We need a panel-mounted industrial socket, 16 A, three-pin, 200 to 250 V AC. Machine and switchboard builders fit them so people can plug in tools in yards and workshops. Think 100,000 a year, bought on price, so keep it cheap. It has to be IP44 lid shut or plug in, from -25 to 40 °C, with the panel any way up. The lid shuts by itself, opens at least 100 degrees, and lifts with one gloved finger, 6 N at most. Stay within 65 mm wide, 85 high, 60 in front of the panel face (all lid shut) and 25 behind it. Aim for 130 g, because weight is mostly material we pay for.

The plug is IEC 60309-2: 43.5 mm shroud, so a socket bore of 44.3 to 45.5, a centre 33.9 to 36.4 across, and 37 to 38 of travel. Pins are 5, 5 and 7 (earth), evenly spaced on a 17.5 circle, earth at the bottom beside a 6 mm key; the keyway reaches 25.8 from the axis. Earth connects at least 3 mm before the others. Plugging and unplugging take 150 N at most. The plug has a lug on top, 29 to 31 off the axis, ending 40 to 41 in front of the socket's rim. Use it, so a 50 N tug on the cable doesn't pull the plug out. Contacts stay within a 50 K rise at 16 A, with 4 mm between poles through air and over surfaces. Terminals take 1.5 to 4 mm² wire, stripped 10 mm, with an ordinary screwdriver. Panels have a 45 mm round hole and four M5 screws on a 47 mm square.

We're a plastics moulder with a small metal-parts shop. Our tools can have two side slides at most, and deep faces need half a degree of draft. Assembly is by hand with simple fixtures.

---

## What the plug and panel fix

The plug fixes the front and the panel fixes the back. What is left to design is how the contacts are held, how the lid shuts, and how water stays out.

Load cases:
- **Plugging:** 150 N along the axis, both ways. The contacts must pass it to the panel.
- **Cable tug:** 50 N on the plug's lug, taken by the lid and its hinge.
- **Lid:** enough moment to squeeze a seal in any position, yet at most 6 N at the finger.
- **Current:** 16 A continuously through each live contact.

## Layout choices

| Choice | Taken | Alternative | Why the alternative loses |
|---|---|---|---|
| Body | Housing plus separate contact insert | One moulding | It needs no inner seal, but one plastic must then serve both the hot terminals and the press-fit hinge ears |
| Lid hinge | At the top | At the side | The lid's heels reach 45.3 mm from the axis. With half the flange, 28.75, that is 74 mm wide; the limit is 65 |
| Lid return | Torsion spring | Gravity | A shut lid's weight acts at most 15 mm in front of the pin. Even at 20 g that is 3 N mm, and with the panel upside down it opens the lid; the seal needs about 66 |
| Contact | Turned sleeve with its own terminal | Rolled strip with a separate clamp | Strip is lighter, but puts one more joint in each current path and more pieces in the assembler's hands |
| Holding the insert | Three screws | Snap hooks | The inner seal is squeezed by 0.4 mm; 0.2 mm of hook play would halve that |

The rear stack is housing ring, insert and terminal cover. The cover lies behind the ring and its screws run into the insert, so the ring is clamped between them. The insert's bosses end 0.1 mm short of the cover, so the screw force goes into the ring.

## Plug bore and draft

The socket's rim is 46 mm in front of the panel. Half a degree of draft over 38 mm opens the bore from 44.3 at the floor to 45.0 at the mouth, inside the permitted range, but by only 0.04 mm at the floor. The insert tapers from 35.8 to 35.0 across.

A plug can lean in that bore, so the sleeves must follow. Each floats 0.6 mm a side at its terminal end, and its bore is relieved by 0.3 mm a side behind the grip.

## Contacts and terminals

Each sleeve has four fingers with a mouth 0.2 mm under its pin. A stainless band round the fingers keeps up the pressure when the brass is warm. The weakest live section, at the relieved fingers, is about 11.6 mm², so 16 / 11.6 = 1.4 A/mm².

The earth mouth is 10 mm behind the insert's face and the live mouths 19.5, so earth leads by 9.5 mm. The live mouths lie behind 6 mm holes, out of a finger's reach.

The rear of each sleeve is a 3.5 mm bore, 12 deep, with two M3 cross screws. A solid 4 mm² core is 2.3 mm across. Line and neutral screws are reached from above, earth from below. The driver slots are 4.6 to 4.9 mm wide and the screw heads 5.6, so the screws stay captive.

Pulling a plug loads the sleeves forward against the insert; pushing loads them back against the cover. A pull of 150 N is 50 N per cover screw. With 5.9 mm of full 2.9 mm thread, the plastic sees 50 / (π × 2.9 × 5.9), about 1 MPa. Tightening adds to that, so the torque must be set by stripping trials.

## A lid that seals but lifts easily

A soft foam seal, 2 mm thick in a 1.5 mm recess, is squeezed by a quarter before the lid's skirt lands on the rim. It touches about 130 mm² of rim, some 36 mm below the pin. At 14 kPa that takes 0.014 × 130 × 36 = 66 N mm.

The spring gives about 135 N mm shut and 295 fully open. The tab's tip is 63 mm from the pin, so lifting takes 2.1 to 4.7 N. Nominal wire stress when open is 32 × 295 / (π × 1.4³) = 1,095 MPa. The coil's curvature raises it to about 1,200. The wire's strength and its life in openings have yet to be settled.

The lid stops at 112 degrees, where two heels land on ledges inside the ears. Nothing holds it open; the user does.

With a plug in, the lid rests on it and a peg drops in front of the lug. The inner edge of the peg's tip swings about 53.5 mm from the pin. The lug's top corner is 52.7 mm from it at most, so the peg passes the lug and then hooks it. With 50 N at its tip, the peg bends at 50 × 5 / 16 = 16 MPa.

## Three seals against water

- **Lid to rim:** the foam.
- **Plug well to cabinet:** a bought 39 × 1.5 O-ring under the insert's base, squeezed by 27%.
- **Flange to panel:** a 2 mm gasket in a 1.6 mm recess, squeezed by a fifth when the flange's lip lands. Its 5 mm holes are snug on the panel screws.

With a plug in, the long overlap of shroud and barrel does the shielding; the pin holes themselves are not sealed. If the panel faces up, water can stand in the well 1.5 mm above them. The model has no drain, so a drain or a seal round the plug must be added.

## Pieces, materials and processes

| Piece | Material | Process | What it asks of the shape |
|---|---|---|---|
| Housing | PA6 V0 | Injection moulding, two slides | Flange cored from behind, 2 mm front wall |
| Lid | PA6 V0 | Injection moulding, two slides | Hollow hinge block, cored cheeks |
| Insert, terminal cover | PA6-GF30 V0 | Injection moulding | Cored between tubes; driver slots formed by mould halves closing on a 3 degree lean |
| Live sleeves (2), earth sleeve | Brass C360, nickel plated | Turning, slitting, tapping | Stock drills, a recessing tool behind the grip, chamfered mouths |
| Bands (3) | Stainless 301 | Stamping and curling | Plain strip, open ring |
| Lid spring | Stainless 301 | Wire coiling | Straight legs |
| Hinge pin | C10C, zinc plated | Cold heading | Tapered tip, no undercut |
| Gasket | EPDM | Die cutting | Even thickness |
| Lid seal | Closed-cell foam | Die cutting | Even thickness, self-adhesive |
| Label | PET | Die cutting | Flush in the lid |

At 100,000 a year, moulds and dies pay for themselves. Bought: O-ring, nylon spacer inside the spring, six M3 × 8 terminal screws and three 2.9 × 13 thread-forming screws.

## Assembly by hand

1. Lay the O-ring in the housing and put the insert in from the front, its nose in the keyway.
2. Fit bands and terminal screws to the sleeves, then drop the sleeves into the cover.
3. Push cover and sleeves in from behind and drive three screws.
4. Stick seal and label to the lid. Hold spring and spacer in its block with a short slave pin.
5. Wind the spring's free leg in a fixture, set the lid between the ears and press the hinge pin through; it pushes the slave pin out.
6. Fit the gasket; four nibs hold it on the centring ring.

## Check against the brief

| Target | Verdict |
|---|---|
| Bore 44.3 to 45.5 | Met as drawn: 44.3 to 45.0, with no room for shrinkage at the floor, so the bore must be widened |
| Centre 33.9 to 36.4 | Met: 35.0 to 35.8 |
| Travel 37 to 38 | Met as drawn: 38.0, at the top of the range. The floor must come forward to leave a tolerance |
| Pins and keyway | Met: 17.5 circle; keyway 6.6 wide at the floor, reaching 25.8 |
| 45 hole, M5 on 47 | Met: rear 44.4 across, holes 5.5 |
| 65 wide, 85 high | Met: 57.5 and 74.7 |
| 60 in front, 25 behind | Met: 52.5 and 19.2 |
| Opens 100 degrees | Met: 112 |
| 6 N at the tab | Force met by calculation: 4.7 N. The tab overhangs the barrel by only 0.7 mm, so lifting it with a gloved finger is to be tested, and the tab lengthened if it slips |
| Shuts itself, any way up | To be tested, also at -25 °C |
| IP44, shut and mated | To be tested, once the drain or the seal round the plug has been added |
| Earth first by 3 mm | Met: 9.5, or 9.1 with the sleeves' end play against it |
| Plugging force 150 N | To be tested |
| Holds a 50 N tug | To be tested. The lug lies below the hinge pin, so the pull also tends to lift the lid; spring and friction must be worked out against that |
| 50 K rise | To be tested |
| 4 mm between poles | To be measured. Live and earth terminals are 4.2 apart in a straight line when centred, 3.0 if both float towards each other, with plastic walls between |
| 1.5 to 4 mm², 10 mm strip | Sizes met: 3.5 bore, 12 deep, and the slots pass a PH1 driver with a 4.5 mm shank; for a 5 mm one they must be wider. A core stripped 10 mm ends only 0.5 past the front screw's centre, so that screw's hold is to be tested; if it fails, the screws must move back |
| Two slides, half-degree draft | Met: two each on housing and lid, none elsewhere; deep faces have 0.5 degrees or more |
| 130 g | Missed: 152 g |
| Cheap | Not costed: tools, pieces and assembly time must be priced |

Weak spots:
- **Mass:** about 45 g is brass, the price of making contact and terminal in one piece. Before release, either a rolled strip contact must save the missing 152 - 130 = 22 g and stay within the 50 K rise, or the buyer must agree to 152 g. The model still has the turned sleeves.
- **Lid seal:** it covers only 0.8 mm of rim at its narrowest, so the lid must sit centrally.
- **Forced lid:** 50 N at the tab past the open stop is 3,150 N mm at about 6 mm, so 525 N on two small heels. Their stress must be worked out, and this needs an abuse test.

design.py (build123d, millimetres) builds the pieces and their assembly, and ends with product, the parts list, where each made piece names the folder of its shop programs. Its other words: bodies: what moves as one, the first standing still; joins: how the copies of a body hold; joints: a tree, each at 0 in the pose drawn; holds_by: the pair that keeps a setting, or hand, or load; flexible: thin and springy; stops: copies that meet at the end of a range; springs: their two ends; order: each copy with the way it comes from, and how far; show: about six seconds of the product at work; stands: false if it is held, hung or bolted down; mounted: what a wall, door or bench holds; posed: set so for the photo, and falls to its stop; yearly: how many are made in a year; spec: the ratings, loads, sizes and flows of such a product; tools: tool points with their payload.

FILE: design.py
"""Panel socket outlet, 16 A, 2P+E, 6h, IP44, with a self-closing lid."""
from math import cos, radians, sin, sqrt, tan

from build123d import *


# The mouldings have Z along the barrel, from the panel's face forward, and Y up.
DRAFT, BORE_DRAFT = 0.6, 0.5
SLOPE = tan(radians(DRAFT))
WALL = 2
PLAY = 0.2
ROOT_R = 0.6
FROM_BASE = (Align.CENTER, Align.CENTER, Align.MIN)

# Flange, for a panel cut-out of 45 and four M5 screws on 47 centres
FLANGE, FLANGE_T, FLANGE_R, FLANGE_EDGE = 57.5, 7.5, 5, 1
FIX_PITCH, FIX_D = 47, 5.5
SHOULDER = 5.5  # seat of the insert
RING_R, RING_BORE_R, RING_END = 22.2, 19.6, -2  # centring ring
ORING_D, CORD, GLAND_R, GLAND_DEPTH = 39, 1.5, 21.1, 1.1  # O-ring under the insert's base, squeezed by 27%
GASKET, GASKET_R, GASKET_T, GASKET_SEAT = 55, 4, 2, 1.6  # squeezed by a fifth when the flange's lip lands
GASKET_BORE_R, GASKET_HOLE = RING_R + PLAY, 5  # free on the centring ring, snug on the M5 panel screws
NIB_R, NIB_GRIP = 1.5, 0.5  # four nibs hold the gasket on the ring without stretching it
BEAD_R = 24.5  # rib that presses the gasket

# Barrel: socket face to IEC 60309-2, 16 A, 2P+E, 6h
RIM, BORE_R, BARREL_R = 46, 22.5, 24.9  # the bore closes to 44.3 at the floor, for a shroud of 43.5
COLLAR_R, COLLAR_L = 25.1, 10
SADDLE = 30  # degrees to each side over which the collar runs back between the ears
KEY_AT, KEY_R = 22.5, 3.7  # 6.6 wide at the floor, for a key of 6
BULGE_R, BULGE_STEP, BULGE_L, BULGE_RAMP = 6.2, 0.8, 13, 2.5
PANEL_L, PANEL_H, PANEL_Z, PANEL_DEPTH = 10.5, 21, 24.5, 0.3

# Hinge. Sketches on HINGE have x up and y forward from the pin; angles count the same way.
HINGE_Y, HINGE_Z = 33.6, 34.5
HINGE = Plane.YZ.shift_origin((0, HINGE_Y, HINGE_Z))
EAR_IN, EAR_WEB, EAR_OUT, EAR_R = 11.4, 14.4, 16.6, 5.2
EAR_INSIDE = Plane((EAR_IN, 0, HINGE_Z), z_dir=(1, 0, -SLOPE))
EAR_FRONT, EAR_BACK = 85, -19  # where the straight edges leave the round top
EAR_H, EAR_EDGE, BORDER_FRONT, BORDER_BACK = 17, 0.8, 3, 4.8
PIN_D, PIN_L, PIN_HOLE, PIN_TIP_D, PIN_TIP_L = 5, 31, 4.9, 4.2, 1
HEAD_D, HEAD_H, SLOT_W, SLOT_DEPTH = 7, 2, 1.4, 0.8
LID_POSE, LID_OPEN = 64, 112
STOP_X, STOP_W, STOP_BACK = 10.6, 3.4, 3  # ledges inside the ears on which the lid's heels land

# Lid
LID_R, LID_T, LID_EDGE, TAB_R = 25.8, 6.5, 1.2, 6.9
CROWN_R, CROWN_DROP = 18, 1.3  # flat under the label, then falling to the tip of the tab
SKIRT_T, SKIRT_DEPTH, LID_WALL = 2.4, 1.5, 3
PEG_W, PEG_FROM, PEG_H = 4.8, 19.4, 5  # drops behind the plug's lug, which ends 40 to 41 in front of the rim (IEC 60309-2)
GUSSET_W, GUSSET_L = 2.6, 14  # backs the peg inside the lid
PEG_CORE_D = 2.2
BLOCK_W, BLOCK_ROOT, BLOCK_TOP, KNUCKLE_R, BACK_ANGLE = 22.2, 17, 14, 6, 39
HEEL_R, HEEL_L = 9, 9
POCKET_W, POCKET_END, SHELF_FROM = 17.8, 10, 2  # room for the spring
POCKET_SIDE = Plane((POCKET_W / 2, 0, HINGE_Z), z_dir=(1, 0, SLOPE))
CORING_DEPTH, LID_BORE = 1.2, 5.3
SEAL_T, SEAL_BORE_R = 2, 20  # 66 N mm squeeze it by a quarter, and the skirt lands on the rim
LABEL_W, LABEL_H, LABEL_R, LABEL_T = 28, 21, 2, 0.2

# Lid spring: 135 N mm shut and 295 N mm (1100 MPa) open, or 2.1 to 4.7 N at the tab
WIRE, COIL_R, COILS, COIL_PITCH = 1.4, 6.2, 11, 1.42
LID_LEG, LEG_DIP, PRELOAD = POCKET_END - 0.5, 10, 95
ARBOR_D, ARBOR_BORE, ARBOR_L = 10, 5.3, 17  # nylon spacer that centres the coil on the pin
COIL_ANGLE = 360 * COILS + LID_POSE - LEG_DIP
COIL_L = COIL_PITCH * COIL_ANGLE / 360
LEG_SEAT = sqrt((COLLAR_R + (RIM - FLANGE_T - COLLAR_L) * SLOPE + WIRE / 2) ** 2 - (COIL_L / 2) ** 2)
HOUSING_LEG = (HINGE_Y - COIL_R * cos(radians(LEG_DIP)) - LEG_SEAT) / sin(radians(LEG_DIP))

# Insert: IEC 60309-2, pins of 5 and 7 on a circle of 17.5, earth next to the keyway
LIVE, EARTH, CONTACT_R = 5, 7, 8.75
POLES = [(LIVE, 150), (LIVE, 30), (EARTH, 270)]
INSERT_R, INSERT_H, INSERT_EDGE, GAP_DEPTH = 17.5, 36.5, 1, 38
FLOOR = RIM - GAP_DEPTH
FACE = FLOOR + INSERT_H
MOUTH_D, MOUTH_DEPTH, EARTH_CONE = 12, 7.5, 1.8
DECK = FACE - MOUTH_DEPTH - 3  # back of the cups round the counterbores
BASE_R, NOSE_R, SPIGOT_R = 21.9, 3, 19.2  # the base alone centres the insert
GATE_FLAT = KEY_AT + NOSE_R - 1  # on the nose's tip: the gate's vestige stays clear of the keyway
BOSS_AT, BOSS_D, PILOT_D, PILOT_DEPTH = 16, 6, 2.5, 9
BOSS_END = RING_END + 0.1  # short of the cover, so that the screws clamp the housing's ring
INSERT_WALL, CUP_D, CUP_WEB, CENTRE_CORE_D = 1.6, 15.6, 13, 2.6

# Diameters round each contact, as what they add to its pin's
ENTRY, GRIP, RELIEF, SHANK, GROOVE, CHAMBER, PILLAR, TUBE, TOWER = 1, -0.2, 0.6, 2, 1.6, 4.2, 5, 6.4, 9.4

# Terminal cover
COVER_BACK, COVER_END, END_PLAY = RING_END - WALL, -19.2, 0.4
SCREW_SEAT = -6.7  # leaves two diameters of full thread in the insert
FLOAT = 0.6  # round each pillar: the sleeves follow a plug that leans on the barrel
HUB_R, CHANNEL_W, CHANNEL_WALL, CHANNEL_L = 8, 6.2, 1.6, 11.7
CORNER_R, BLEND_R = CHANNEL_WALL / 2, 1  # at the towers' roots, and up their sides
LIP_T, DRIVER_W = 2.8, 4.6  # the lips pass a PH1 driver, but no screw head or finger
LIP_LEAN = 3  # of the lips' inner faces, between which the mould's halves shut on each other
INLET_D, CLEAR_D = 5, 3.2

# Sleeves, spring bands and terminal screws
SLEEVE_END, PILLAR_L = -17, 13
TOWER_FLOOR = SLEEVE_END - END_PLAY
LIPS = Plane((CHANNEL_L, 0, TOWER_FLOOR), z_dir=(-1, 0, tan(radians(LIP_LEAN))))
SETBACK = {LIVE: 19.5, EARTH: 10}  # behind the insert's face: earth makes first
GRIP_L, LEAD_IN, EDGE = 4.5, 0.5, 0.3
SLIT_W, SLIT_L = 0.8, {LIVE: 18, EARTH: 22}
GROOVE_AT, GROOVE_W = 1.2, 3.2
BAND_W, BAND_ARC, BAND_END = 3, 310, 0.5
BAND_T = {LIVE: 0.3, EARTH: 0.4}
WIRE_BORE, WIRE_DEPTH, DRILL_POINT = 3.5, 12, 140  # pillar terminal for 1.5 to 4 mm2
SCREW_D, SCREW_PITCH, SCREW_L, SCREW_Z = 3, 0.5, 8, (3.5, 9.5)
SCREW_WAY = {150: 100, 30: 80, 270: 270}  # line and neutral are reached from above, earth from below
SCREW_TIP = 1.25  # run down, the tip is this far past the bore's axis
SCREW_LIFT = (3.1, 3.4)  # backed off, the bore is clear and each head meets the cover's lips


def polar(r, angle, along=0):
    """The point at r and angle, moved along the tangent there."""
    return tuple(Vector(r, along).rotate(Axis.Z, angle))[:2]


def contact(angle, z=0):
    """A contact's place, with x pointing outward."""
    return Rot(0, 0, angle) * Pos(CONTACT_R, 0, z)


def terminal(angle, z=0):
    """A contact's place, with x pointing to its screws' heads."""
    return contact(angle, z) * Rot(0, 0, SCREW_WAY[angle] - angle)


def between_contacts(r, z=0):
    return [Rot(0, 0, angle + 60) * Pos(r, 0, z) for _, angle in POLES]


def turned(*profile):
    """A solid of revolution about Z, from (r, z) corners."""
    with BuildPart() as body:
        with BuildSketch(Plane.XZ):
            Polygon(*profile, align=None)
        revolve(axis=Axis.Z)
    return body.part


def drafted(d, root, tip, draft=DRAFT):
    """A round boss or hole of diameter d at its root, drafted toward its tip."""
    return turned((0, root), (d / 2, root), (d / 2 - abs(tip - root) * tan(radians(draft)), tip), (0, tip))


def ear():
    """The right ear: a web with a raised border and a boss round the pin."""
    root = EAR_IN - 0.5
    back = (HINGE_Z - FLANGE_T + FLANGE_EDGE + EAR_R * sin(radians(EAR_BACK))) / cos(radians(EAR_BACK))
    foot, heel = polar(EAR_R, EAR_FRONT, EAR_H), polar(EAR_R, EAR_BACK, -back)
    with BuildPart() as body:
        with BuildSketch(HINGE.offset(root)):
            with BuildLine():
                top = CenterArc((0, 0), EAR_R, EAR_BACK, EAR_FRONT - EAR_BACK)
                Polyline(top @ 1, foot, (foot[0], heel[1]), heel, top @ 0)
            make_face()
        extrude(amount=EAR_OUT - root, taper=1)
        fillet(body.faces().sort_by(Axis.X)[-1].edges().sort_by(Axis.Y)[1:].sort_by(Axis.Z)[1:], EAR_EDGE)
        with BuildSketch(HINGE.offset(EAR_OUT)):
            front_r, back_r = EAR_R - BORDER_FRONT, EAR_R - BORDER_BACK
            Polygon(polar(front_r, EAR_FRONT), polar(front_r, EAR_FRONT, 20), (-20, -35),
                    polar(back_r, EAR_BACK, -35), polar(back_r, EAR_BACK), align=None)
            Circle(EAR_R - PLAY, mode=Mode.SUBTRACT)
        extrude(amount=EAR_WEB - EAR_OUT, taper=2, mode=Mode.SUBTRACT)
        with Locations(HINGE.offset(EAR_OUT)):
            Hole(PIN_HOLE / 2)
        split(bisect_by=EAR_INSIDE)
    return body.part


def make_housing():
    collar, bulge = RIM - COLLAR_L, RIM - BULGE_L
    with BuildPart() as housing:
        # Flange
        with BuildSketch(-Plane.XY.offset(FLANGE_T)):
            RectangleRounded(FLANGE, FLANGE, FLANGE_R)
        extrude(amount=FLANGE_T, taper=1)
        fillet(housing.edges().group_by(Axis.Z)[-1], FLANGE_EDGE)
        with BuildSketch():  # recess for the gasket
            RectangleRounded(GASKET + 2 * PLAY, GASKET + 2 * PLAY, GASKET_R)
        extrude(amount=GASKET_SEAT, taper=1, mode=Mode.SUBTRACT)
        with BuildSketch():  # cored from behind
            RectangleRounded(FLANGE - 2 * WALL, FLANGE - 2 * WALL, FLANGE_R - WALL)
        extrude(amount=SHOULDER, taper=1, mode=Mode.SUBTRACT)
        fillet(housing.edges(Select.LAST).group_by(Axis.Z)[-1], ROOT_R)
        with GridLocations(FIX_PITCH, FIX_PITCH, 2, 2):
            add(drafted(FIX_D + 2 * WALL, SHOULDER, GASKET_SEAT))
            add(drafted(FIX_D + 2 * FLANGE_T * SLOPE, 0, FLANGE_T), mode=Mode.SUBTRACT)
        add(turned((BEAD_R - 0.8, GASKET_SEAT), (BEAD_R + 0.8, GASKET_SEAT), (BEAD_R + 0.9, SHOULDER), (BEAD_R - 0.9, SHOULDER)))
        add(drafted(2 * BEAD_R, SHOULDER, GASKET_SEAT))
        add(drafted(2 * RING_R, GASKET_SEAT, RING_END))
        # Barrel with its front collar, and the bulge round the keyway
        add(drafted(2 * (COLLAR_R + (RIM - FLANGE_T) * SLOPE), FLANGE_T, RIM))
        with BuildSketch(Plane.YZ.rotated((0, 0, SADDLE))) as neck:
            Polygon((BARREL_R, FLANGE_T), (BARREL_R + 1, FLANGE_T), (BARREL_R + 1, collar + 0.5), (BARREL_R, collar - 0.5), align=None)
            fillet(neck.vertices().group_by(Axis.Y)[0].sort_by(Axis.X)[0], 0.5)
        revolve(axis=Axis.Z, revolution_arc=360 - 2 * SADDLE, mode=Mode.SUBTRACT)
        with Locations((0, -KEY_AT)):
            thin = BULGE_R - BULGE_STEP
            add(turned((0, FLANGE_T), (thin, FLANGE_T), (thin, bulge - BULGE_RAMP), (BULGE_R, bulge), (BULGE_R, RIM), (0, RIM)))
            add(drafted(2 * thin, SHOULDER, SHOULDER - WALL))
        fillet(housing.edges().group_by(Axis.Z)[-1], 0.5)
        # Sunk panel on the right side
        with BuildPart(mode=Mode.SUBTRACT):
            with BuildSketch(Plane.YZ), Locations((0, PANEL_Z)):
                RectangleRounded(PANEL_H, PANEL_L, 1)
            extrude(amount=COLLAR_R)
            Cylinder(BARREL_R - PANEL_DEPTH, RIM, align=FROM_BASE, mode=Mode.SUBTRACT)
        # Stop ledges and ears; the pin's head is sunk in the right one
        with BuildSketch(Plane.XY.offset(FLANGE_T)):
            top = HINGE_Y - HEEL_R + (HINGE_Z - FLANGE_T - HEEL_L) * SLOPE
            with Locations((-STOP_X, top), (STOP_X, top)):
                Rectangle(STOP_W, KNUCKLE_R, align=(Align.CENTER, Align.MAX))
        extrude(amount=HINGE_Z - STOP_BACK - FLANGE_T, taper=DRAFT)
        mirror(add(ear()), Plane.YZ)
        with Locations(HINGE.offset(EAR_OUT)):
            Hole((HEAD_D + PLAY) / 2, HEAD_H)
        # Bore, keyway and the O-ring's gland
        add(drafted(2 * BORE_R, RIM, SHOULDER, BORE_DRAFT), mode=Mode.SUBTRACT)
        with Locations((0, -KEY_AT)):
            add(drafted(2 * KEY_R, RIM, SHOULDER), mode=Mode.SUBTRACT)
        add(drafted(2 * GLAND_R, SHOULDER, SHOULDER - GLAND_DEPTH), mode=Mode.SUBTRACT)
        add(drafted(2 * RING_BORE_R, SHOULDER, RING_END), mode=Mode.SUBTRACT)
    return housing.part


def lid_outline(inset=0):
    with BuildSketch() as outline:
        with Locations(Rot(0, 0, -90)):
            Circle(LID_R - inset)
        with Locations(Location((0, -KEY_AT), 90)):
            Circle(TAB_R - 0.7 * inset)
        fillet(outline.vertices(), 1 + inset)
    return outline.sketch


def peg_outline():
    with BuildSketch() as outline:
        with Locations((0, -KEY_AT)):
            Circle(PEG_W / 2)
            Rectangle(PEG_W, KEY_AT - PEG_FROM, align=(Align.CENTER, Align.MIN))
    return outline.sketch


def on_back(r, y):
    """The point at y on a line that runs along the hinge block's sloping back, r from the pin."""
    return (r - y * sin(radians(BACK_ANGLE))) / cos(radians(BACK_ANGLE)), y


def cheek_pockets():
    """Three cored pockets that fan out from the pin in each cheek of the hinge block."""
    with BuildSketch() as pockets:
        with Locations((-5.7, 4.5)):
            SlotOverall(9, 1.8, rotation=90)
        Polygon((-3.4, 3), (-0.4, 4.2), (-2.2, 8.6), (-3.4, 8.6), align=None)
        Polygon((0.8, 4.1), (3.3, 2.6), (3.7, 3), (-0.8, 8.1), align=None)
    return pockets.sketch


def make_lid():
    """Drawn shut."""
    under, rim, top = COLLAR_R + 2 * PLAY - HINGE_Y, RIM - HINGE_Z, RIM + LID_T
    floor, heel, reach = -COIL_R - WIRE / 2, LID_OPEN - 180, KEY_AT + TAB_R + 1
    with BuildPart() as lid:
        with BuildSketch(Plane.XY.offset(RIM)):
            add(lid_outline())
        extrude(amount=LID_T + 1, taper=2)
        add(turned((0, RIM), (reach, RIM), (reach, top - CROWN_DROP), (CROWN_R, top), (0, top)), rotation=(0, 0, 90), mode=Mode.INTERSECT)
        fillet(lid.edges().filter_by_position(Axis.Z, top - CROWN_DROP, top - CROWN_DROP / 2), LID_EDGE)
        fillet(lid.faces().filter_by(Plane.XY).sort_by(Axis.Z)[-1].edges(), CROWN_R)
        # Hinge block: its sloping back runs out into the heels
        with BuildSketch(HINGE) as block:
            with BuildLine():
                knuckle = CenterArc((0, 0), KNUCKLE_R, -90, -50)
                Polyline(knuckle @ 1, (under, 0), (under - 0.15, rim), (under - 4, rim), (under - 4, BLOCK_ROOT), (under, BLOCK_ROOT),
                         on_back(KNUCKLE_R, BLOCK_TOP), polar(HEEL_R, heel, HEEL_L), polar(HEEL_R, heel, STOP_BACK), knuckle @ 0)
            make_face()
            fillet(block.vertices().sort_by(Axis.Y)[-3], 3)
        extrude(amount=BLOCK_W / 2, both=True)
        # Spring pocket, open to the rear; the spring's leg lies on the shelf at its floor
        with BuildPart(mode=Mode.SUBTRACT):
            with BuildSketch(HINGE):
                Polygon((-9, -8), (13, -8), (13, POCKET_END), (floor, POCKET_END), (floor - 0.1, SHELF_FROM), (-9, SHELF_FROM), align=None)
            extrude(amount=BLOCK_W)
            split(bisect_by=POCKET_SIDE, keep=Keep.BOTTOM)
            mirror(about=Plane.YZ)
        with BuildSketch(HINGE.offset(BLOCK_W / 2 - CORING_DEPTH), HINGE.offset(-BLOCK_W / 2)):
            add(cheek_pockets())
        extrude(amount=CORING_DEPTH, mode=Mode.SUBTRACT)
        with BuildSketch(HINGE):
            Circle(LID_BORE / 2)
        extrude(amount=BLOCK_W, both=True, mode=Mode.SUBTRACT)
        # Seal seat, peg with its gusset, and label recess
        with BuildSketch(Plane.XY.offset(RIM)):
            add(lid_outline(SKIRT_T))
        extrude(amount=SKIRT_DEPTH, taper=1, mode=Mode.SUBTRACT)
        add(turned((0, RIM), (SEAL_BORE_R + 1, RIM), (SEAL_BORE_R - 2, top - LID_WALL), (0, top - LID_WALL)), mode=Mode.SUBTRACT)
        extrude(-(Pos(0, 0, top - LID_WALL) * peg_outline()).face(), LID_T - LID_WALL + PEG_H, taper=DRAFT)
        fillet(lid.edges().filter_by_position(Axis.Y, -FLANGE, 0).group_by(Axis.Z)[0], 0.4)
        with BuildSketch(Plane.YZ.shift_origin((0, -PEG_FROM, 0))):
            Polygon((-1, RIM), (GUSSET_L / 4, RIM), (GUSSET_L, top - WALL), (-1, top - WALL), align=None)
        extrude(amount=GUSSET_W / 2, both=True)
        with Locations((0, -KEY_AT)):
            add(drafted(PEG_CORE_D, RIM - PEG_H, RIM + SKIRT_DEPTH), mode=Mode.SUBTRACT)
        with BuildSketch(Plane.XY.offset(RIM + LID_T)):
            RectangleRounded(LABEL_W + 2 * PLAY, LABEL_H + 2 * PLAY, LABEL_R + PLAY)
        extrude(amount=-LABEL_T, mode=Mode.SUBTRACT)
    return lid.part


def make_lid_seal():
    with BuildPart() as seal:
        with BuildSketch():
            add(lid_outline(SKIRT_T + PLAY / 2))
            Circle(SEAL_BORE_R, mode=Mode.SUBTRACT)
            add(peg_outline(), mode=Mode.SUBTRACT)
        extrude(amount=SEAL_T)
    return seal.part


def make_label():
    with BuildPart() as label:
        with BuildSketch():
            RectangleRounded(LABEL_W, LABEL_H, LABEL_R)
        extrude(amount=LABEL_T)
    return label.part


def make_hinge_pin():
    """Pressed into both ears."""
    with BuildPart() as pin:  # the knurl under the head, which bites into the right ear, is drawn plain
        add(turned((0, -PIN_L), (PIN_TIP_D / 2, -PIN_L), (PIN_D / 2, PIN_TIP_L - PIN_L), (PIN_D / 2, 0),
                   (HEAD_D / 2, 0), (HEAD_D / 2, HEAD_H), (0, HEAD_H)))
        fillet(pin.edges().group_by(Axis.Z)[-1], EDGE)
        with Locations((0, 0, HEAD_H)):
            Box(HEAD_D + 1, SLOT_W, 2 * SLOT_DEPTH, mode=Mode.SUBTRACT)
    return pin.part


def make_lid_spring():
    with BuildPart() as spring:
        with BuildLine():
            coil = Helix(COIL_PITCH, COIL_L, COIL_R)
            Line((COIL_R, -LID_LEG, 0), coil @ 0)
            Line(coil @ 1, (*polar(COIL_R, COIL_ANGLE, HOUSING_LEG), COIL_L))
        with BuildSketch(Plane((COIL_R, -LID_LEG, 0), z_dir=(0, 1, 0))):
            Circle(WIRE / 2)
        sweep()
    return spring.part


def make_spring_arbor():
    with BuildPart() as arbor:
        Cylinder(ARBOR_D / 2, ARBOR_L, align=FROM_BASE)
        Hole(ARBOR_BORE / 2)
    return arbor.part


def chamber_end(pin):
    """Where a sleeve's chamber meets its entry hole, which guides the pin up to the sleeve's mouth."""
    return FACE - SETBACK[pin] + 0.5


def make_insert():
    inside = 2 * (INSERT_R + INSERT_H * SLOPE - INSERT_WALL)
    ceiling, foot, mouths = FACE - WALL, SHOULDER - GLAND_DEPTH, [contact(angle) for pin, angle in POLES if pin == LIVE]
    with BuildPart() as insert:
        # A cup with three tubes and three screw bosses joined to its wall
        add(drafted(2 * BASE_R, SHOULDER, FACE))
        add(drafted(2 * SPIGOT_R, SHOULDER, foot))
        add(drafted(inside, foot, ceiling), mode=Mode.SUBTRACT)
        fillet(insert.edges(Select.LAST).sort_by(Axis.Z)[-1], ROOT_R)
        with Locations(Pos(), *mouths):
            add(drafted(CUP_D, ceiling, DECK))
        with BuildSketch(*[-Plane(place).offset(ceiling) for place in mouths]):
            Rectangle(CUP_D / 2, CUP_WEB, align=(Align.MIN, Align.CENTER))
        extrude(amount=ceiling - DECK, taper=DRAFT)
        add(drafted(CENTRE_CORE_D, DECK, ceiling), mode=Mode.SUBTRACT)
        for pin, angle in POLES:
            with Locations(contact(angle)):
                add(drafted(pin + TUBE + 2 * (ceiling - COVER_BACK) * SLOPE, ceiling, COVER_BACK))
            with BuildSketch(-Plane(contact(angle, ceiling))):
                Rectangle(INSERT_R - CONTACT_R, 3 if pin == LIVE else 10, align=(Align.MIN, Align.CENTER))
            extrude(amount=ceiling - foot, taper=DRAFT)
        with Locations(between_contacts(BOSS_AT)):
            add(drafted(BOSS_D + 2 * (ceiling - BOSS_END) * SLOPE, ceiling, BOSS_END))
        # Ring gap for the plug's shroud; the base's nose sits in the keyway
        add(turned((INSERT_R + INSERT_H * SLOPE, FLOOR), (BORE_R, FLOOR), (BORE_R, FACE), (INSERT_R, FACE)), mode=Mode.SUBTRACT)
        fillet(insert.edges().group_by(Axis.Z)[-1], INSERT_EDGE)
        fillet(insert.edges().filter_by_position(Axis.Z, FLOOR - PLAY, FLOOR + PLAY).sort_by(SortBy.RADIUS)[0], ROOT_R)
        with Locations((0, -KEY_AT)):
            add(drafted(2 * NOSE_R, SHOULDER, FLOOR))
        split(bisect_by=Plane((0, -GATE_FLAT, SHOULDER), z_dir=(0, 1, -SLOPE)))
        # Entries: counterbored for line and neutral, conical for earth
        with Locations(mouths):
            add(drafted(MOUTH_D, FACE, FACE - MOUTH_DEPTH), mode=Mode.SUBTRACT)
        fillet([w.edge() for w in insert.faces().sort_by(Axis.Z)[-1].inner_wires()], 0.5)
        for pin, angle in POLES:
            top, cone = (FACE - MOUTH_DEPTH, EDGE) if pin == LIVE else (FACE, EARTH_CONE)
            end, r = chamber_end(pin), (pin + ENTRY) / 2
            with Locations(contact(angle)):
                add(turned((0, end), (r, end), (r + 0.1, top - cone), (r + cone, top), (0, top)), mode=Mode.SUBTRACT)
                add(drafted(pin + CHAMBER, COVER_BACK, end, BORE_DRAFT), mode=Mode.SUBTRACT)
        # Pilot holes for the cover screws
        with Locations(between_contacts(BOSS_AT, BOSS_END)):
            add(drafted(PILOT_D, 0, PILOT_DEPTH), mode=Mode.SUBTRACT)
    return insert.part


def make_insert_seal():
    with BuildPart() as ring:
        Torus((ORING_D + CORD) / 2, CORD / 2)
    return ring.part


def tower_bore(pin):
    """A socket for the insert's tube, the room for the sleeve's pillar, and the channel in which its screws key it."""
    socket, room = (pin + TUBE) / 2 + PLAY, (pin + PILLAR) / 2 + FLOAT
    step, end = COVER_BACK - END_PLAY, TOWER_FLOOR
    with BuildPart() as bore:
        add(turned((0, RING_END), (socket + 0.1, RING_END), (socket, step), (room + PILLAR_L * SLOPE, step - LEAD_IN), (room, end), (0, end)))
        with BuildSketch(-Plane.XY.offset(RING_END)):
            Rectangle(CHANNEL_L + LIP_T, CHANNEL_W + 2 * (RING_END - end) * SLOPE, align=(Align.MIN, Align.CENTER))
        extrude(amount=RING_END - end, taper=DRAFT)
        fillet(bore.edges().group_by(Axis.Z)[0], ROOT_R)
        split(bisect_by=LIPS)
    return bore.part


def make_terminal_cover():
    height = COVER_BACK - COVER_END
    with BuildPart() as cover:
        # Three towers with their hoods, blended into each other and into the plate
        add(drafted(2 * HUB_R, COVER_BACK, COVER_END))
        for pin, angle in POLES:
            with Locations(terminal(angle)):
                add(drafted(pin + TOWER, COVER_BACK, COVER_END))
            with BuildSketch(-Plane(terminal(angle, COVER_BACK))):
                Rectangle(CHANNEL_L + LIP_T, CHANNEL_W + 2 * CHANNEL_WALL + 2 * height * SLOPE, align=(Align.MIN, Align.CENTER))
            extrude(amount=height, taper=DRAFT)
        fillet(cover.edges().filter_by_position(Axis.Z, COVER_END + 1, COVER_BACK - 1), BLEND_R)
        add(drafted(FLANGE, RING_END, COVER_BACK))
        fillet(cover.faces().filter_by(Plane.XY).sort_by(Axis.Z)[1].inner_wires()[0].edges(), CORNER_R)
        add(drafted(2 * RING_R, RING_END, COVER_END), mode=Mode.INTERSECT)  # passes the panel's cut-out
        for pin, angle in POLES:
            with Locations(terminal(angle)):
                add(tower_bore(pin), mode=Mode.SUBTRACT)
                add(turned((0, COVER_END), (INLET_D / 2 + EDGE, COVER_END), (INLET_D / 2 - EDGE, SLEEVE_END), (0, SLEEVE_END)), mode=Mode.SUBTRACT)
            # Slot for the driver, between the lips that keep the screws captive
            with BuildSketch(Plane(terminal(angle, COVER_END))), Locations((CHANNEL_L - PLAY, 0)):
                Rectangle(2 * LIP_T, DRIVER_W + 2 * height * SLOPE, align=(Align.MIN, Align.CENTER))
            extrude(amount=height, taper=DRAFT, mode=Mode.SUBTRACT)
        add(drafted(CENTRE_CORE_D, COVER_END, COVER_BACK), mode=Mode.SUBTRACT)
        with Locations(between_contacts(BOSS_AT)):
            add(drafted(BOSS_D + 2 * PLAY, COVER_BACK, SCREW_SEAT))
            fillet(cover.edges(Select.LAST).group_by(Axis.Z)[-1], ROOT_R)
            Hole(CLEAR_D / 2)
    return cover.part


def sleeve_sizes(pin):
    """A sleeve's length, and the depth of its bore, which ends 1 past the plug's pin."""
    return FACE - SETBACK[pin] - SLEEVE_END, INSERT_H - SETBACK[pin] + 1


def sleeve(pin):
    """Four fingers whose mouth is under the pin's size, and a pillar terminal with two screws."""
    length, depth = sleeve_sizes(pin)
    grip, relief, shank, groove, pillar = ((pin + more) / 2 for more in (GRIP, RELIEF, SHANK, GROOVE, PILLAR))
    floor, lip, point = length - depth, length - GROOVE_AT, tan(radians(90 - DRILL_POINT / 2))
    with BuildPart() as body:
        add(turned((0, 0), (pillar - EDGE, 0), (pillar, EDGE), (pillar, PILLAR_L), (shank, PILLAR_L),
                   (shank, lip - GROOVE_W), (groove, lip - GROOVE_W), (groove, lip), (shank, lip),
                   (shank, length - EDGE), (shank - EDGE, length), (0, length)))
        add(turned((0, length), (grip + LEAD_IN, length), (grip, length - LEAD_IN), (grip, length - GRIP_L),
                   (relief, length - GRIP_L - 1), (relief, floor), (grip, floor - 0.5), (grip, floor - 1.5),
                   (0, floor - 1.5 - grip * point)), mode=Mode.SUBTRACT)
        wire = WIRE_BORE / 2
        add(turned((0, 0), (wire + LEAD_IN, 0), (wire, LEAD_IN), (wire, WIRE_DEPTH), (0, WIRE_DEPTH + wire * point)), mode=Mode.SUBTRACT)
        with Locations(Pos(0, 0, length), Pos(0, 0, length) * Rot(0, 0, 90)):
            Box(2 * pillar, SLIT_W, 2 * SLIT_L[pin], mode=Mode.SUBTRACT)
        with BuildSketch(Plane.YZ), Locations([(0, z) for z in SCREW_Z]):
            Circle(SCREW_D / 2)
        extrude(amount=pillar, mode=Mode.SUBTRACT)
    return body.part


def make_live_sleeve():
    return sleeve(LIVE)


def make_earth_sleeve():
    return sleeve(EARTH)


def spring_band(pin):
    """An open ring of spring strip that presses the fingers on the pin."""
    r = (pin + GROOVE + BAND_T[pin]) / 2
    with BuildPart() as body:
        with BuildSketch():
            with BuildLine():
                ring = CenterArc((0, 0), r, 0, BAND_ARC)
                Line((r, -BAND_END), ring @ 0)
                Line(ring @ 1, polar(r, BAND_ARC, BAND_END))
            trace(line_width=BAND_T[pin])
        extrude(amount=BAND_W / 2, both=True)
    return body.part


def make_live_band():
    return spring_band(LIVE)


def make_earth_band():
    return spring_band(EARTH)


def make_flange_gasket():
    with BuildPart() as gasket:
        with BuildSketch():
            RectangleRounded(GASKET, GASKET, GASKET_R)
            Circle(GASKET_BORE_R, mode=Mode.SUBTRACT)
            with PolarLocations(RING_R + NIB_R - NIB_GRIP, 4, 45):
                Circle(NIB_R)
            with GridLocations(FIX_PITCH, FIX_PITCH, 2, 2):
                Circle(GASKET_HOLE / 2, mode=Mode.SUBTRACT)
        extrude(amount=GASKET_T)
    return gasket.part


def pan_screw(d, length, head_d, tip_d, tip_l):
    with BuildPart() as screw:
        add(turned((0, -length), (tip_d / 2, -length), (d / 2, tip_l - length), (d / 2, 0), (head_d / 2, 0), (head_d / 2, 2.4), (0, 2.4)))
        fillet(screw.edges().group_by(Axis.Z)[-1], 1.3)
        with BuildSketch(Plane.XY.offset(2.4)):
            Rectangle(2.8, 0.7)
            Rectangle(0.7, 2.8)
        extrude(amount=-1.4, mode=Mode.SUBTRACT)
    return screw.part


def make_terminal_screw():
    return pan_screw(SCREW_D, SCREW_L, 5.6, 2.3, 0.35)


def make_cover_screw():
    return pan_screw(2.9, 13, 5.5, 0.6, 2.3)


# Places: the barrel points to -y and the flange stands on the floor
SOCKET = Location((0, 0, FLANGE / 2), (90, 0, 0))
PIVOT = SOCKET * HINGE.location
LID = PIVOT * Rot(0, 0, -LID_POSE) * HINGE.location.inverse()
SPRING = PIVOT * Pos(0, 0, -COIL_L / 2) * Rot(0, 0, 180 - LID_POSE)
SLEEVES = [SOCKET * terminal(angle, SLEEVE_END) for _, angle in POLES]
BANDS = [SOCKET * terminal(angle, FACE - SETBACK[pin] - GROOVE_AT - GROOVE_W / 2) * Rot(0, 0, -BAND_ARC / 2) for pin, angle in POLES]
TERMINALS = [place * Pos(SCREW_L - SCREW_TIP, 0, z) * Rot(0, 90, 0) for place in SLEEVES for z in SCREW_Z]

if __name__ == "__main__":
    live_sleeve, live_band = make_live_sleeve(), make_live_band()
    terminal_screw, cover_screw = make_terminal_screw(), make_cover_screw()
    assembly = Compound(children=[
        SOCKET * make_housing(),  # Housing-1
        SOCKET * make_insert(),  # Insert-1
        SOCKET * Pos(0, 0, SHOULDER - GLAND_DEPTH / 2) * make_insert_seal(),  # Insert seal-1
        SOCKET * make_terminal_cover(),  # Terminal cover-1
        *[place * live_sleeve for place in SLEEVES[:2]],  # Live sleeve
        SLEEVES[2] * make_earth_sleeve(),  # Earth sleeve-1
        *[place * live_band for place in BANDS[:2]],  # Live band
        BANDS[2] * make_earth_band(),  # Earth band-1
        *[place * terminal_screw for place in TERMINALS],  # Terminal screw
        *[SOCKET * place * Rot(180, 0, 0) * cover_screw for place in between_contacts(BOSS_AT, SCREW_SEAT)],  # Cover screw
        SOCKET * Pos(0, 0, GASKET_SEAT - GASKET_T) * make_flange_gasket(),  # Flange gasket-1
        LID * make_lid(),  # Lid-1
        LID * Pos(0, 0, RIM + SKIRT_DEPTH - SEAL_T) * make_lid_seal(),  # Lid seal-1
        LID * Pos(0, 0, RIM + LID_T - LABEL_T) * make_label(),  # Label-1
        SPRING * make_lid_spring(),  # Lid spring-1
        PIVOT * Pos(0, 0, -ARBOR_L / 2) * make_spring_arbor(),  # Spring arbor-1
        PIVOT * Pos(0, 0, EAR_OUT - HEAD_H) * Rot(0, 0, 90) * make_hinge_pin(),  # Hinge pin-1
    ])

FRONT, REAR, LID_OUT = [0, -1, 0], [0, 1, 0], LID.z_axis.direction
SCREWS = {f"terminal {n}": (f"Terminal screw-{n}", place.z_axis) for n, place in enumerate(TERMINALS, 1)}
BACKED_OFF = {name: 360 * lift / SCREW_PITCH for name, lift in zip(SCREWS, SCREW_LIFT * len(POLES))}
CONTACTS = {"line": ("Live sleeve-1", "Live band-1"), "neutral": ("Live sleeve-2", "Live band-2"), "earth": ("Earth sleeve-1", "Earth band-1")}

product = {
    "name": "Panel socket outlet, 16 A, 2P+E, 6h, IP44",
    "yearly": 100000,
    "pieces": {
        "Housing": {"folder": "housing", "material": "PA6 V0", "finish": "#d9d9d2 plastic"},
        "Insert": {"folder": "insert", "material": "PA6-GF30 V0", "finish": "#2b2927 plastic"},
        "Terminal cover": {"folder": "terminal_cover", "material": "PA6-GF30 V0", "finish": "#2b2927 plastic"},
        "Live sleeve": {"folder": "live_sleeve", "material": "brass C360", "finish": "nickel"},
        "Earth sleeve": {"folder": "earth_sleeve", "material": "brass C360", "finish": "nickel"},
        "Live band": {"folder": "live_band", "material": "stainless spring steel 301", "finish": "stainless steel", "flexible": True},
        "Earth band": {"folder": "earth_band", "material": "stainless spring steel 301", "finish": "stainless steel", "flexible": True},
        "Flange gasket": {"folder": "flange_gasket", "material": "rubber EPDM", "finish": "#c8c8c2 rubber"},
        "Lid": {"folder": "lid", "material": "PA6 V0", "finish": "#0886e2 plastic"},
        "Lid seal": {"folder": "lid_seal", "material": "foam", "finish": "black rubber"},  # closed-cell EPDM, ASTM D1056 2A0 (14 kPa at most)
        "Label": {"folder": "label", "material": "PET", "finish": "#d2d5da plastic"},
        "Lid spring": {"folder": "lid_spring", "material": "stainless spring steel 301", "finish": "stainless steel"},
        "Hinge pin": {"folder": "hinge_pin", "material": "cold-heading steel C10C", "finish": "#7d9398 zinc steel"},
        "Spring arbor": {"bought": "round spacer M5 x 17, bore 5.3, outside 10, nylon", "material": "PA6", "finish": "white plastic", "grams": 1.1},
        "Insert seal": {"bought": "ORING 39x1.5", "material": "rubber EPDM"},
        "Terminal screw": {"bought": "ISO7045 M3x8"},
        "Cover screw": {"bought": "TAPPING 2.9x13"},
    },
    "bodies": {"frame": ["Housing-1"], "lid": ["Lid-1", "Lid seal-1", "Label-1"], **{name: [copy] for name, (copy, _) in SCREWS.items()}},
    "joins": [
        ["Hinge pin-1", "Housing-1", "press"],
        ["Lid seal-1", "Lid-1", "glue"],  # self-adhesive
        ["Label-1", "Lid-1", "glue"],  # self-adhesive
        ["Flange gasket-1", "Housing-1", "press"],  # its nibs grip the centring ring until it is clamped on the panel
        *[[ring, tube, "snap"] for tube, ring in CONTACTS.values()],
    ],
    "joints": [
        {"name": "lid", "type": "hinge", "on": "frame", "moves": "lid", "at": PIVOT.position, "axis": [-1, 0, 0],
         "range": [-LID_POSE, LID_OPEN - LID_POSE], "holds_by": "hand", "posed": True},  # let go, its spring shuts it
        *[{"name": name, "type": "screw", "on": "frame", "moves": name, "at": axis.position, "axis": axis.direction,
           "pitch": SCREW_PITCH, "range": [0, BACKED_OFF[name]]} for name, (_, axis) in SCREWS.items()],
    ],
    "stops": [*[{"joint": "lid", "at": at, "between": ["Lid-1", "Housing-1"]} for at in (-LID_POSE, LID_OPEN - LID_POSE)],
              *[{"joint": name, "at": BACKED_OFF[name], "between": [copy, "Terminal cover-1"]} for name, (copy, _) in SCREWS.items()]],
    "springs": [{"copy": "Lid spring-1", "from": ["frame", (SPRING * Pos(*polar(COIL_R, COIL_ANGLE, HOUSING_LEG), COIL_L)).position],
                 "to": ["lid", (SPRING * Pos(COIL_R, -LID_LEG)).position]}],
    "order": [
        {"put": ["Housing-1"]},
        {"put": ["Insert seal-1"], "from": FRONT, "travel": 45},
        {"put": ["Insert-1"], "from": FRONT, "travel": 55},
        *[{"group": name, "steps": [
            {"put": [tube]},
            {"put": [ring], "from": FRONT, "travel": 8},
            *[{"put": [copy], "from": axis.direction, "travel": 10} for copy, axis in list(SCREWS.values())[2 * n:2 * n + 2]]]}
          for n, (name, (tube, ring)) in enumerate(CONTACTS.items())],
        {"group": "terminals", "steps": [{"put": ["Terminal cover-1"]}, *[{"put": [f"@{name}"], "from": FRONT, "travel": 20} for name in CONTACTS]]},
        {"put": ["@terminals"], "from": REAR, "travel": 45},
        {"put": ["Cover screw-1", "Cover screw-2", "Cover screw-3"], "from": REAR, "travel": 28},
        {"group": "coil", "steps": [{"put": ["Lid spring-1"]}, {"put": ["Spring arbor-1"], "from": [1, 0, 0], "travel": 20}]},
        {"group": "flap", "steps": [
            {"put": ["Lid-1"]},
            {"put": ["Lid seal-1"], "from": -LID_OUT, "travel": 25},
            {"put": ["Label-1"], "from": LID_OUT, "travel": 5},
            {"put": ["@coil"], "from": -LID_OUT, "travel": 20}]},  # a slave pin, as long as the block is wide, holds the arbor in the lid
        {"put": ["@flap"], "from": [0, 0, 1], "travel": 30},  # a fixture winds the free leg and lays it on the barrel, beside the right ledge
        {"put": ["Hinge pin-1"], "from": [1, 0, 0], "travel": 38},  # pushes the slave pin out
        {"put": ["Flange gasket-1"], "from": REAR, "travel": 25},
    ],
    "show": [{"move": {"lid": -LID_POSE}, "seconds": 1}, {"move": {"lid": LID_OPEN - LID_POSE}, "seconds": 2.5},
             {"move": {"lid": -LID_POSE}, "seconds": 1}, {"move": {"lid": 0}, "seconds": 1.5}],
    "stands": False,
    "mounted": ["Housing-1"],
    "spec": {
        "mates": [["Housing-1", "CEE 16 3 socket", [0, -FACE, FLANGE / 2], FRONT], ["Housing-1", f"holes {FIX_PITCH}"]],
        "swap": {"pull": FRONT, "grip": "Housing-1", "live": False, "tools": True},
        # The fault current holds behind the circuit's own 16 A fuse; a metal panel has its own earth.
        "volts": 250, "amps": 16, "hz": 50, "ka": 10, "bil_kv": 4, "watts_lost": 0.5, "cooling": "AN", "ip": "IP44", "grams": 152,
        "loads": [{"on": "Insert-1", "newtons": 150, "way": FRONT}, {"on": "Terminal cover-1", "newtons": 150, "way": REAR},
                  {"joint": "lid", "newtons": 50}],
    },
}
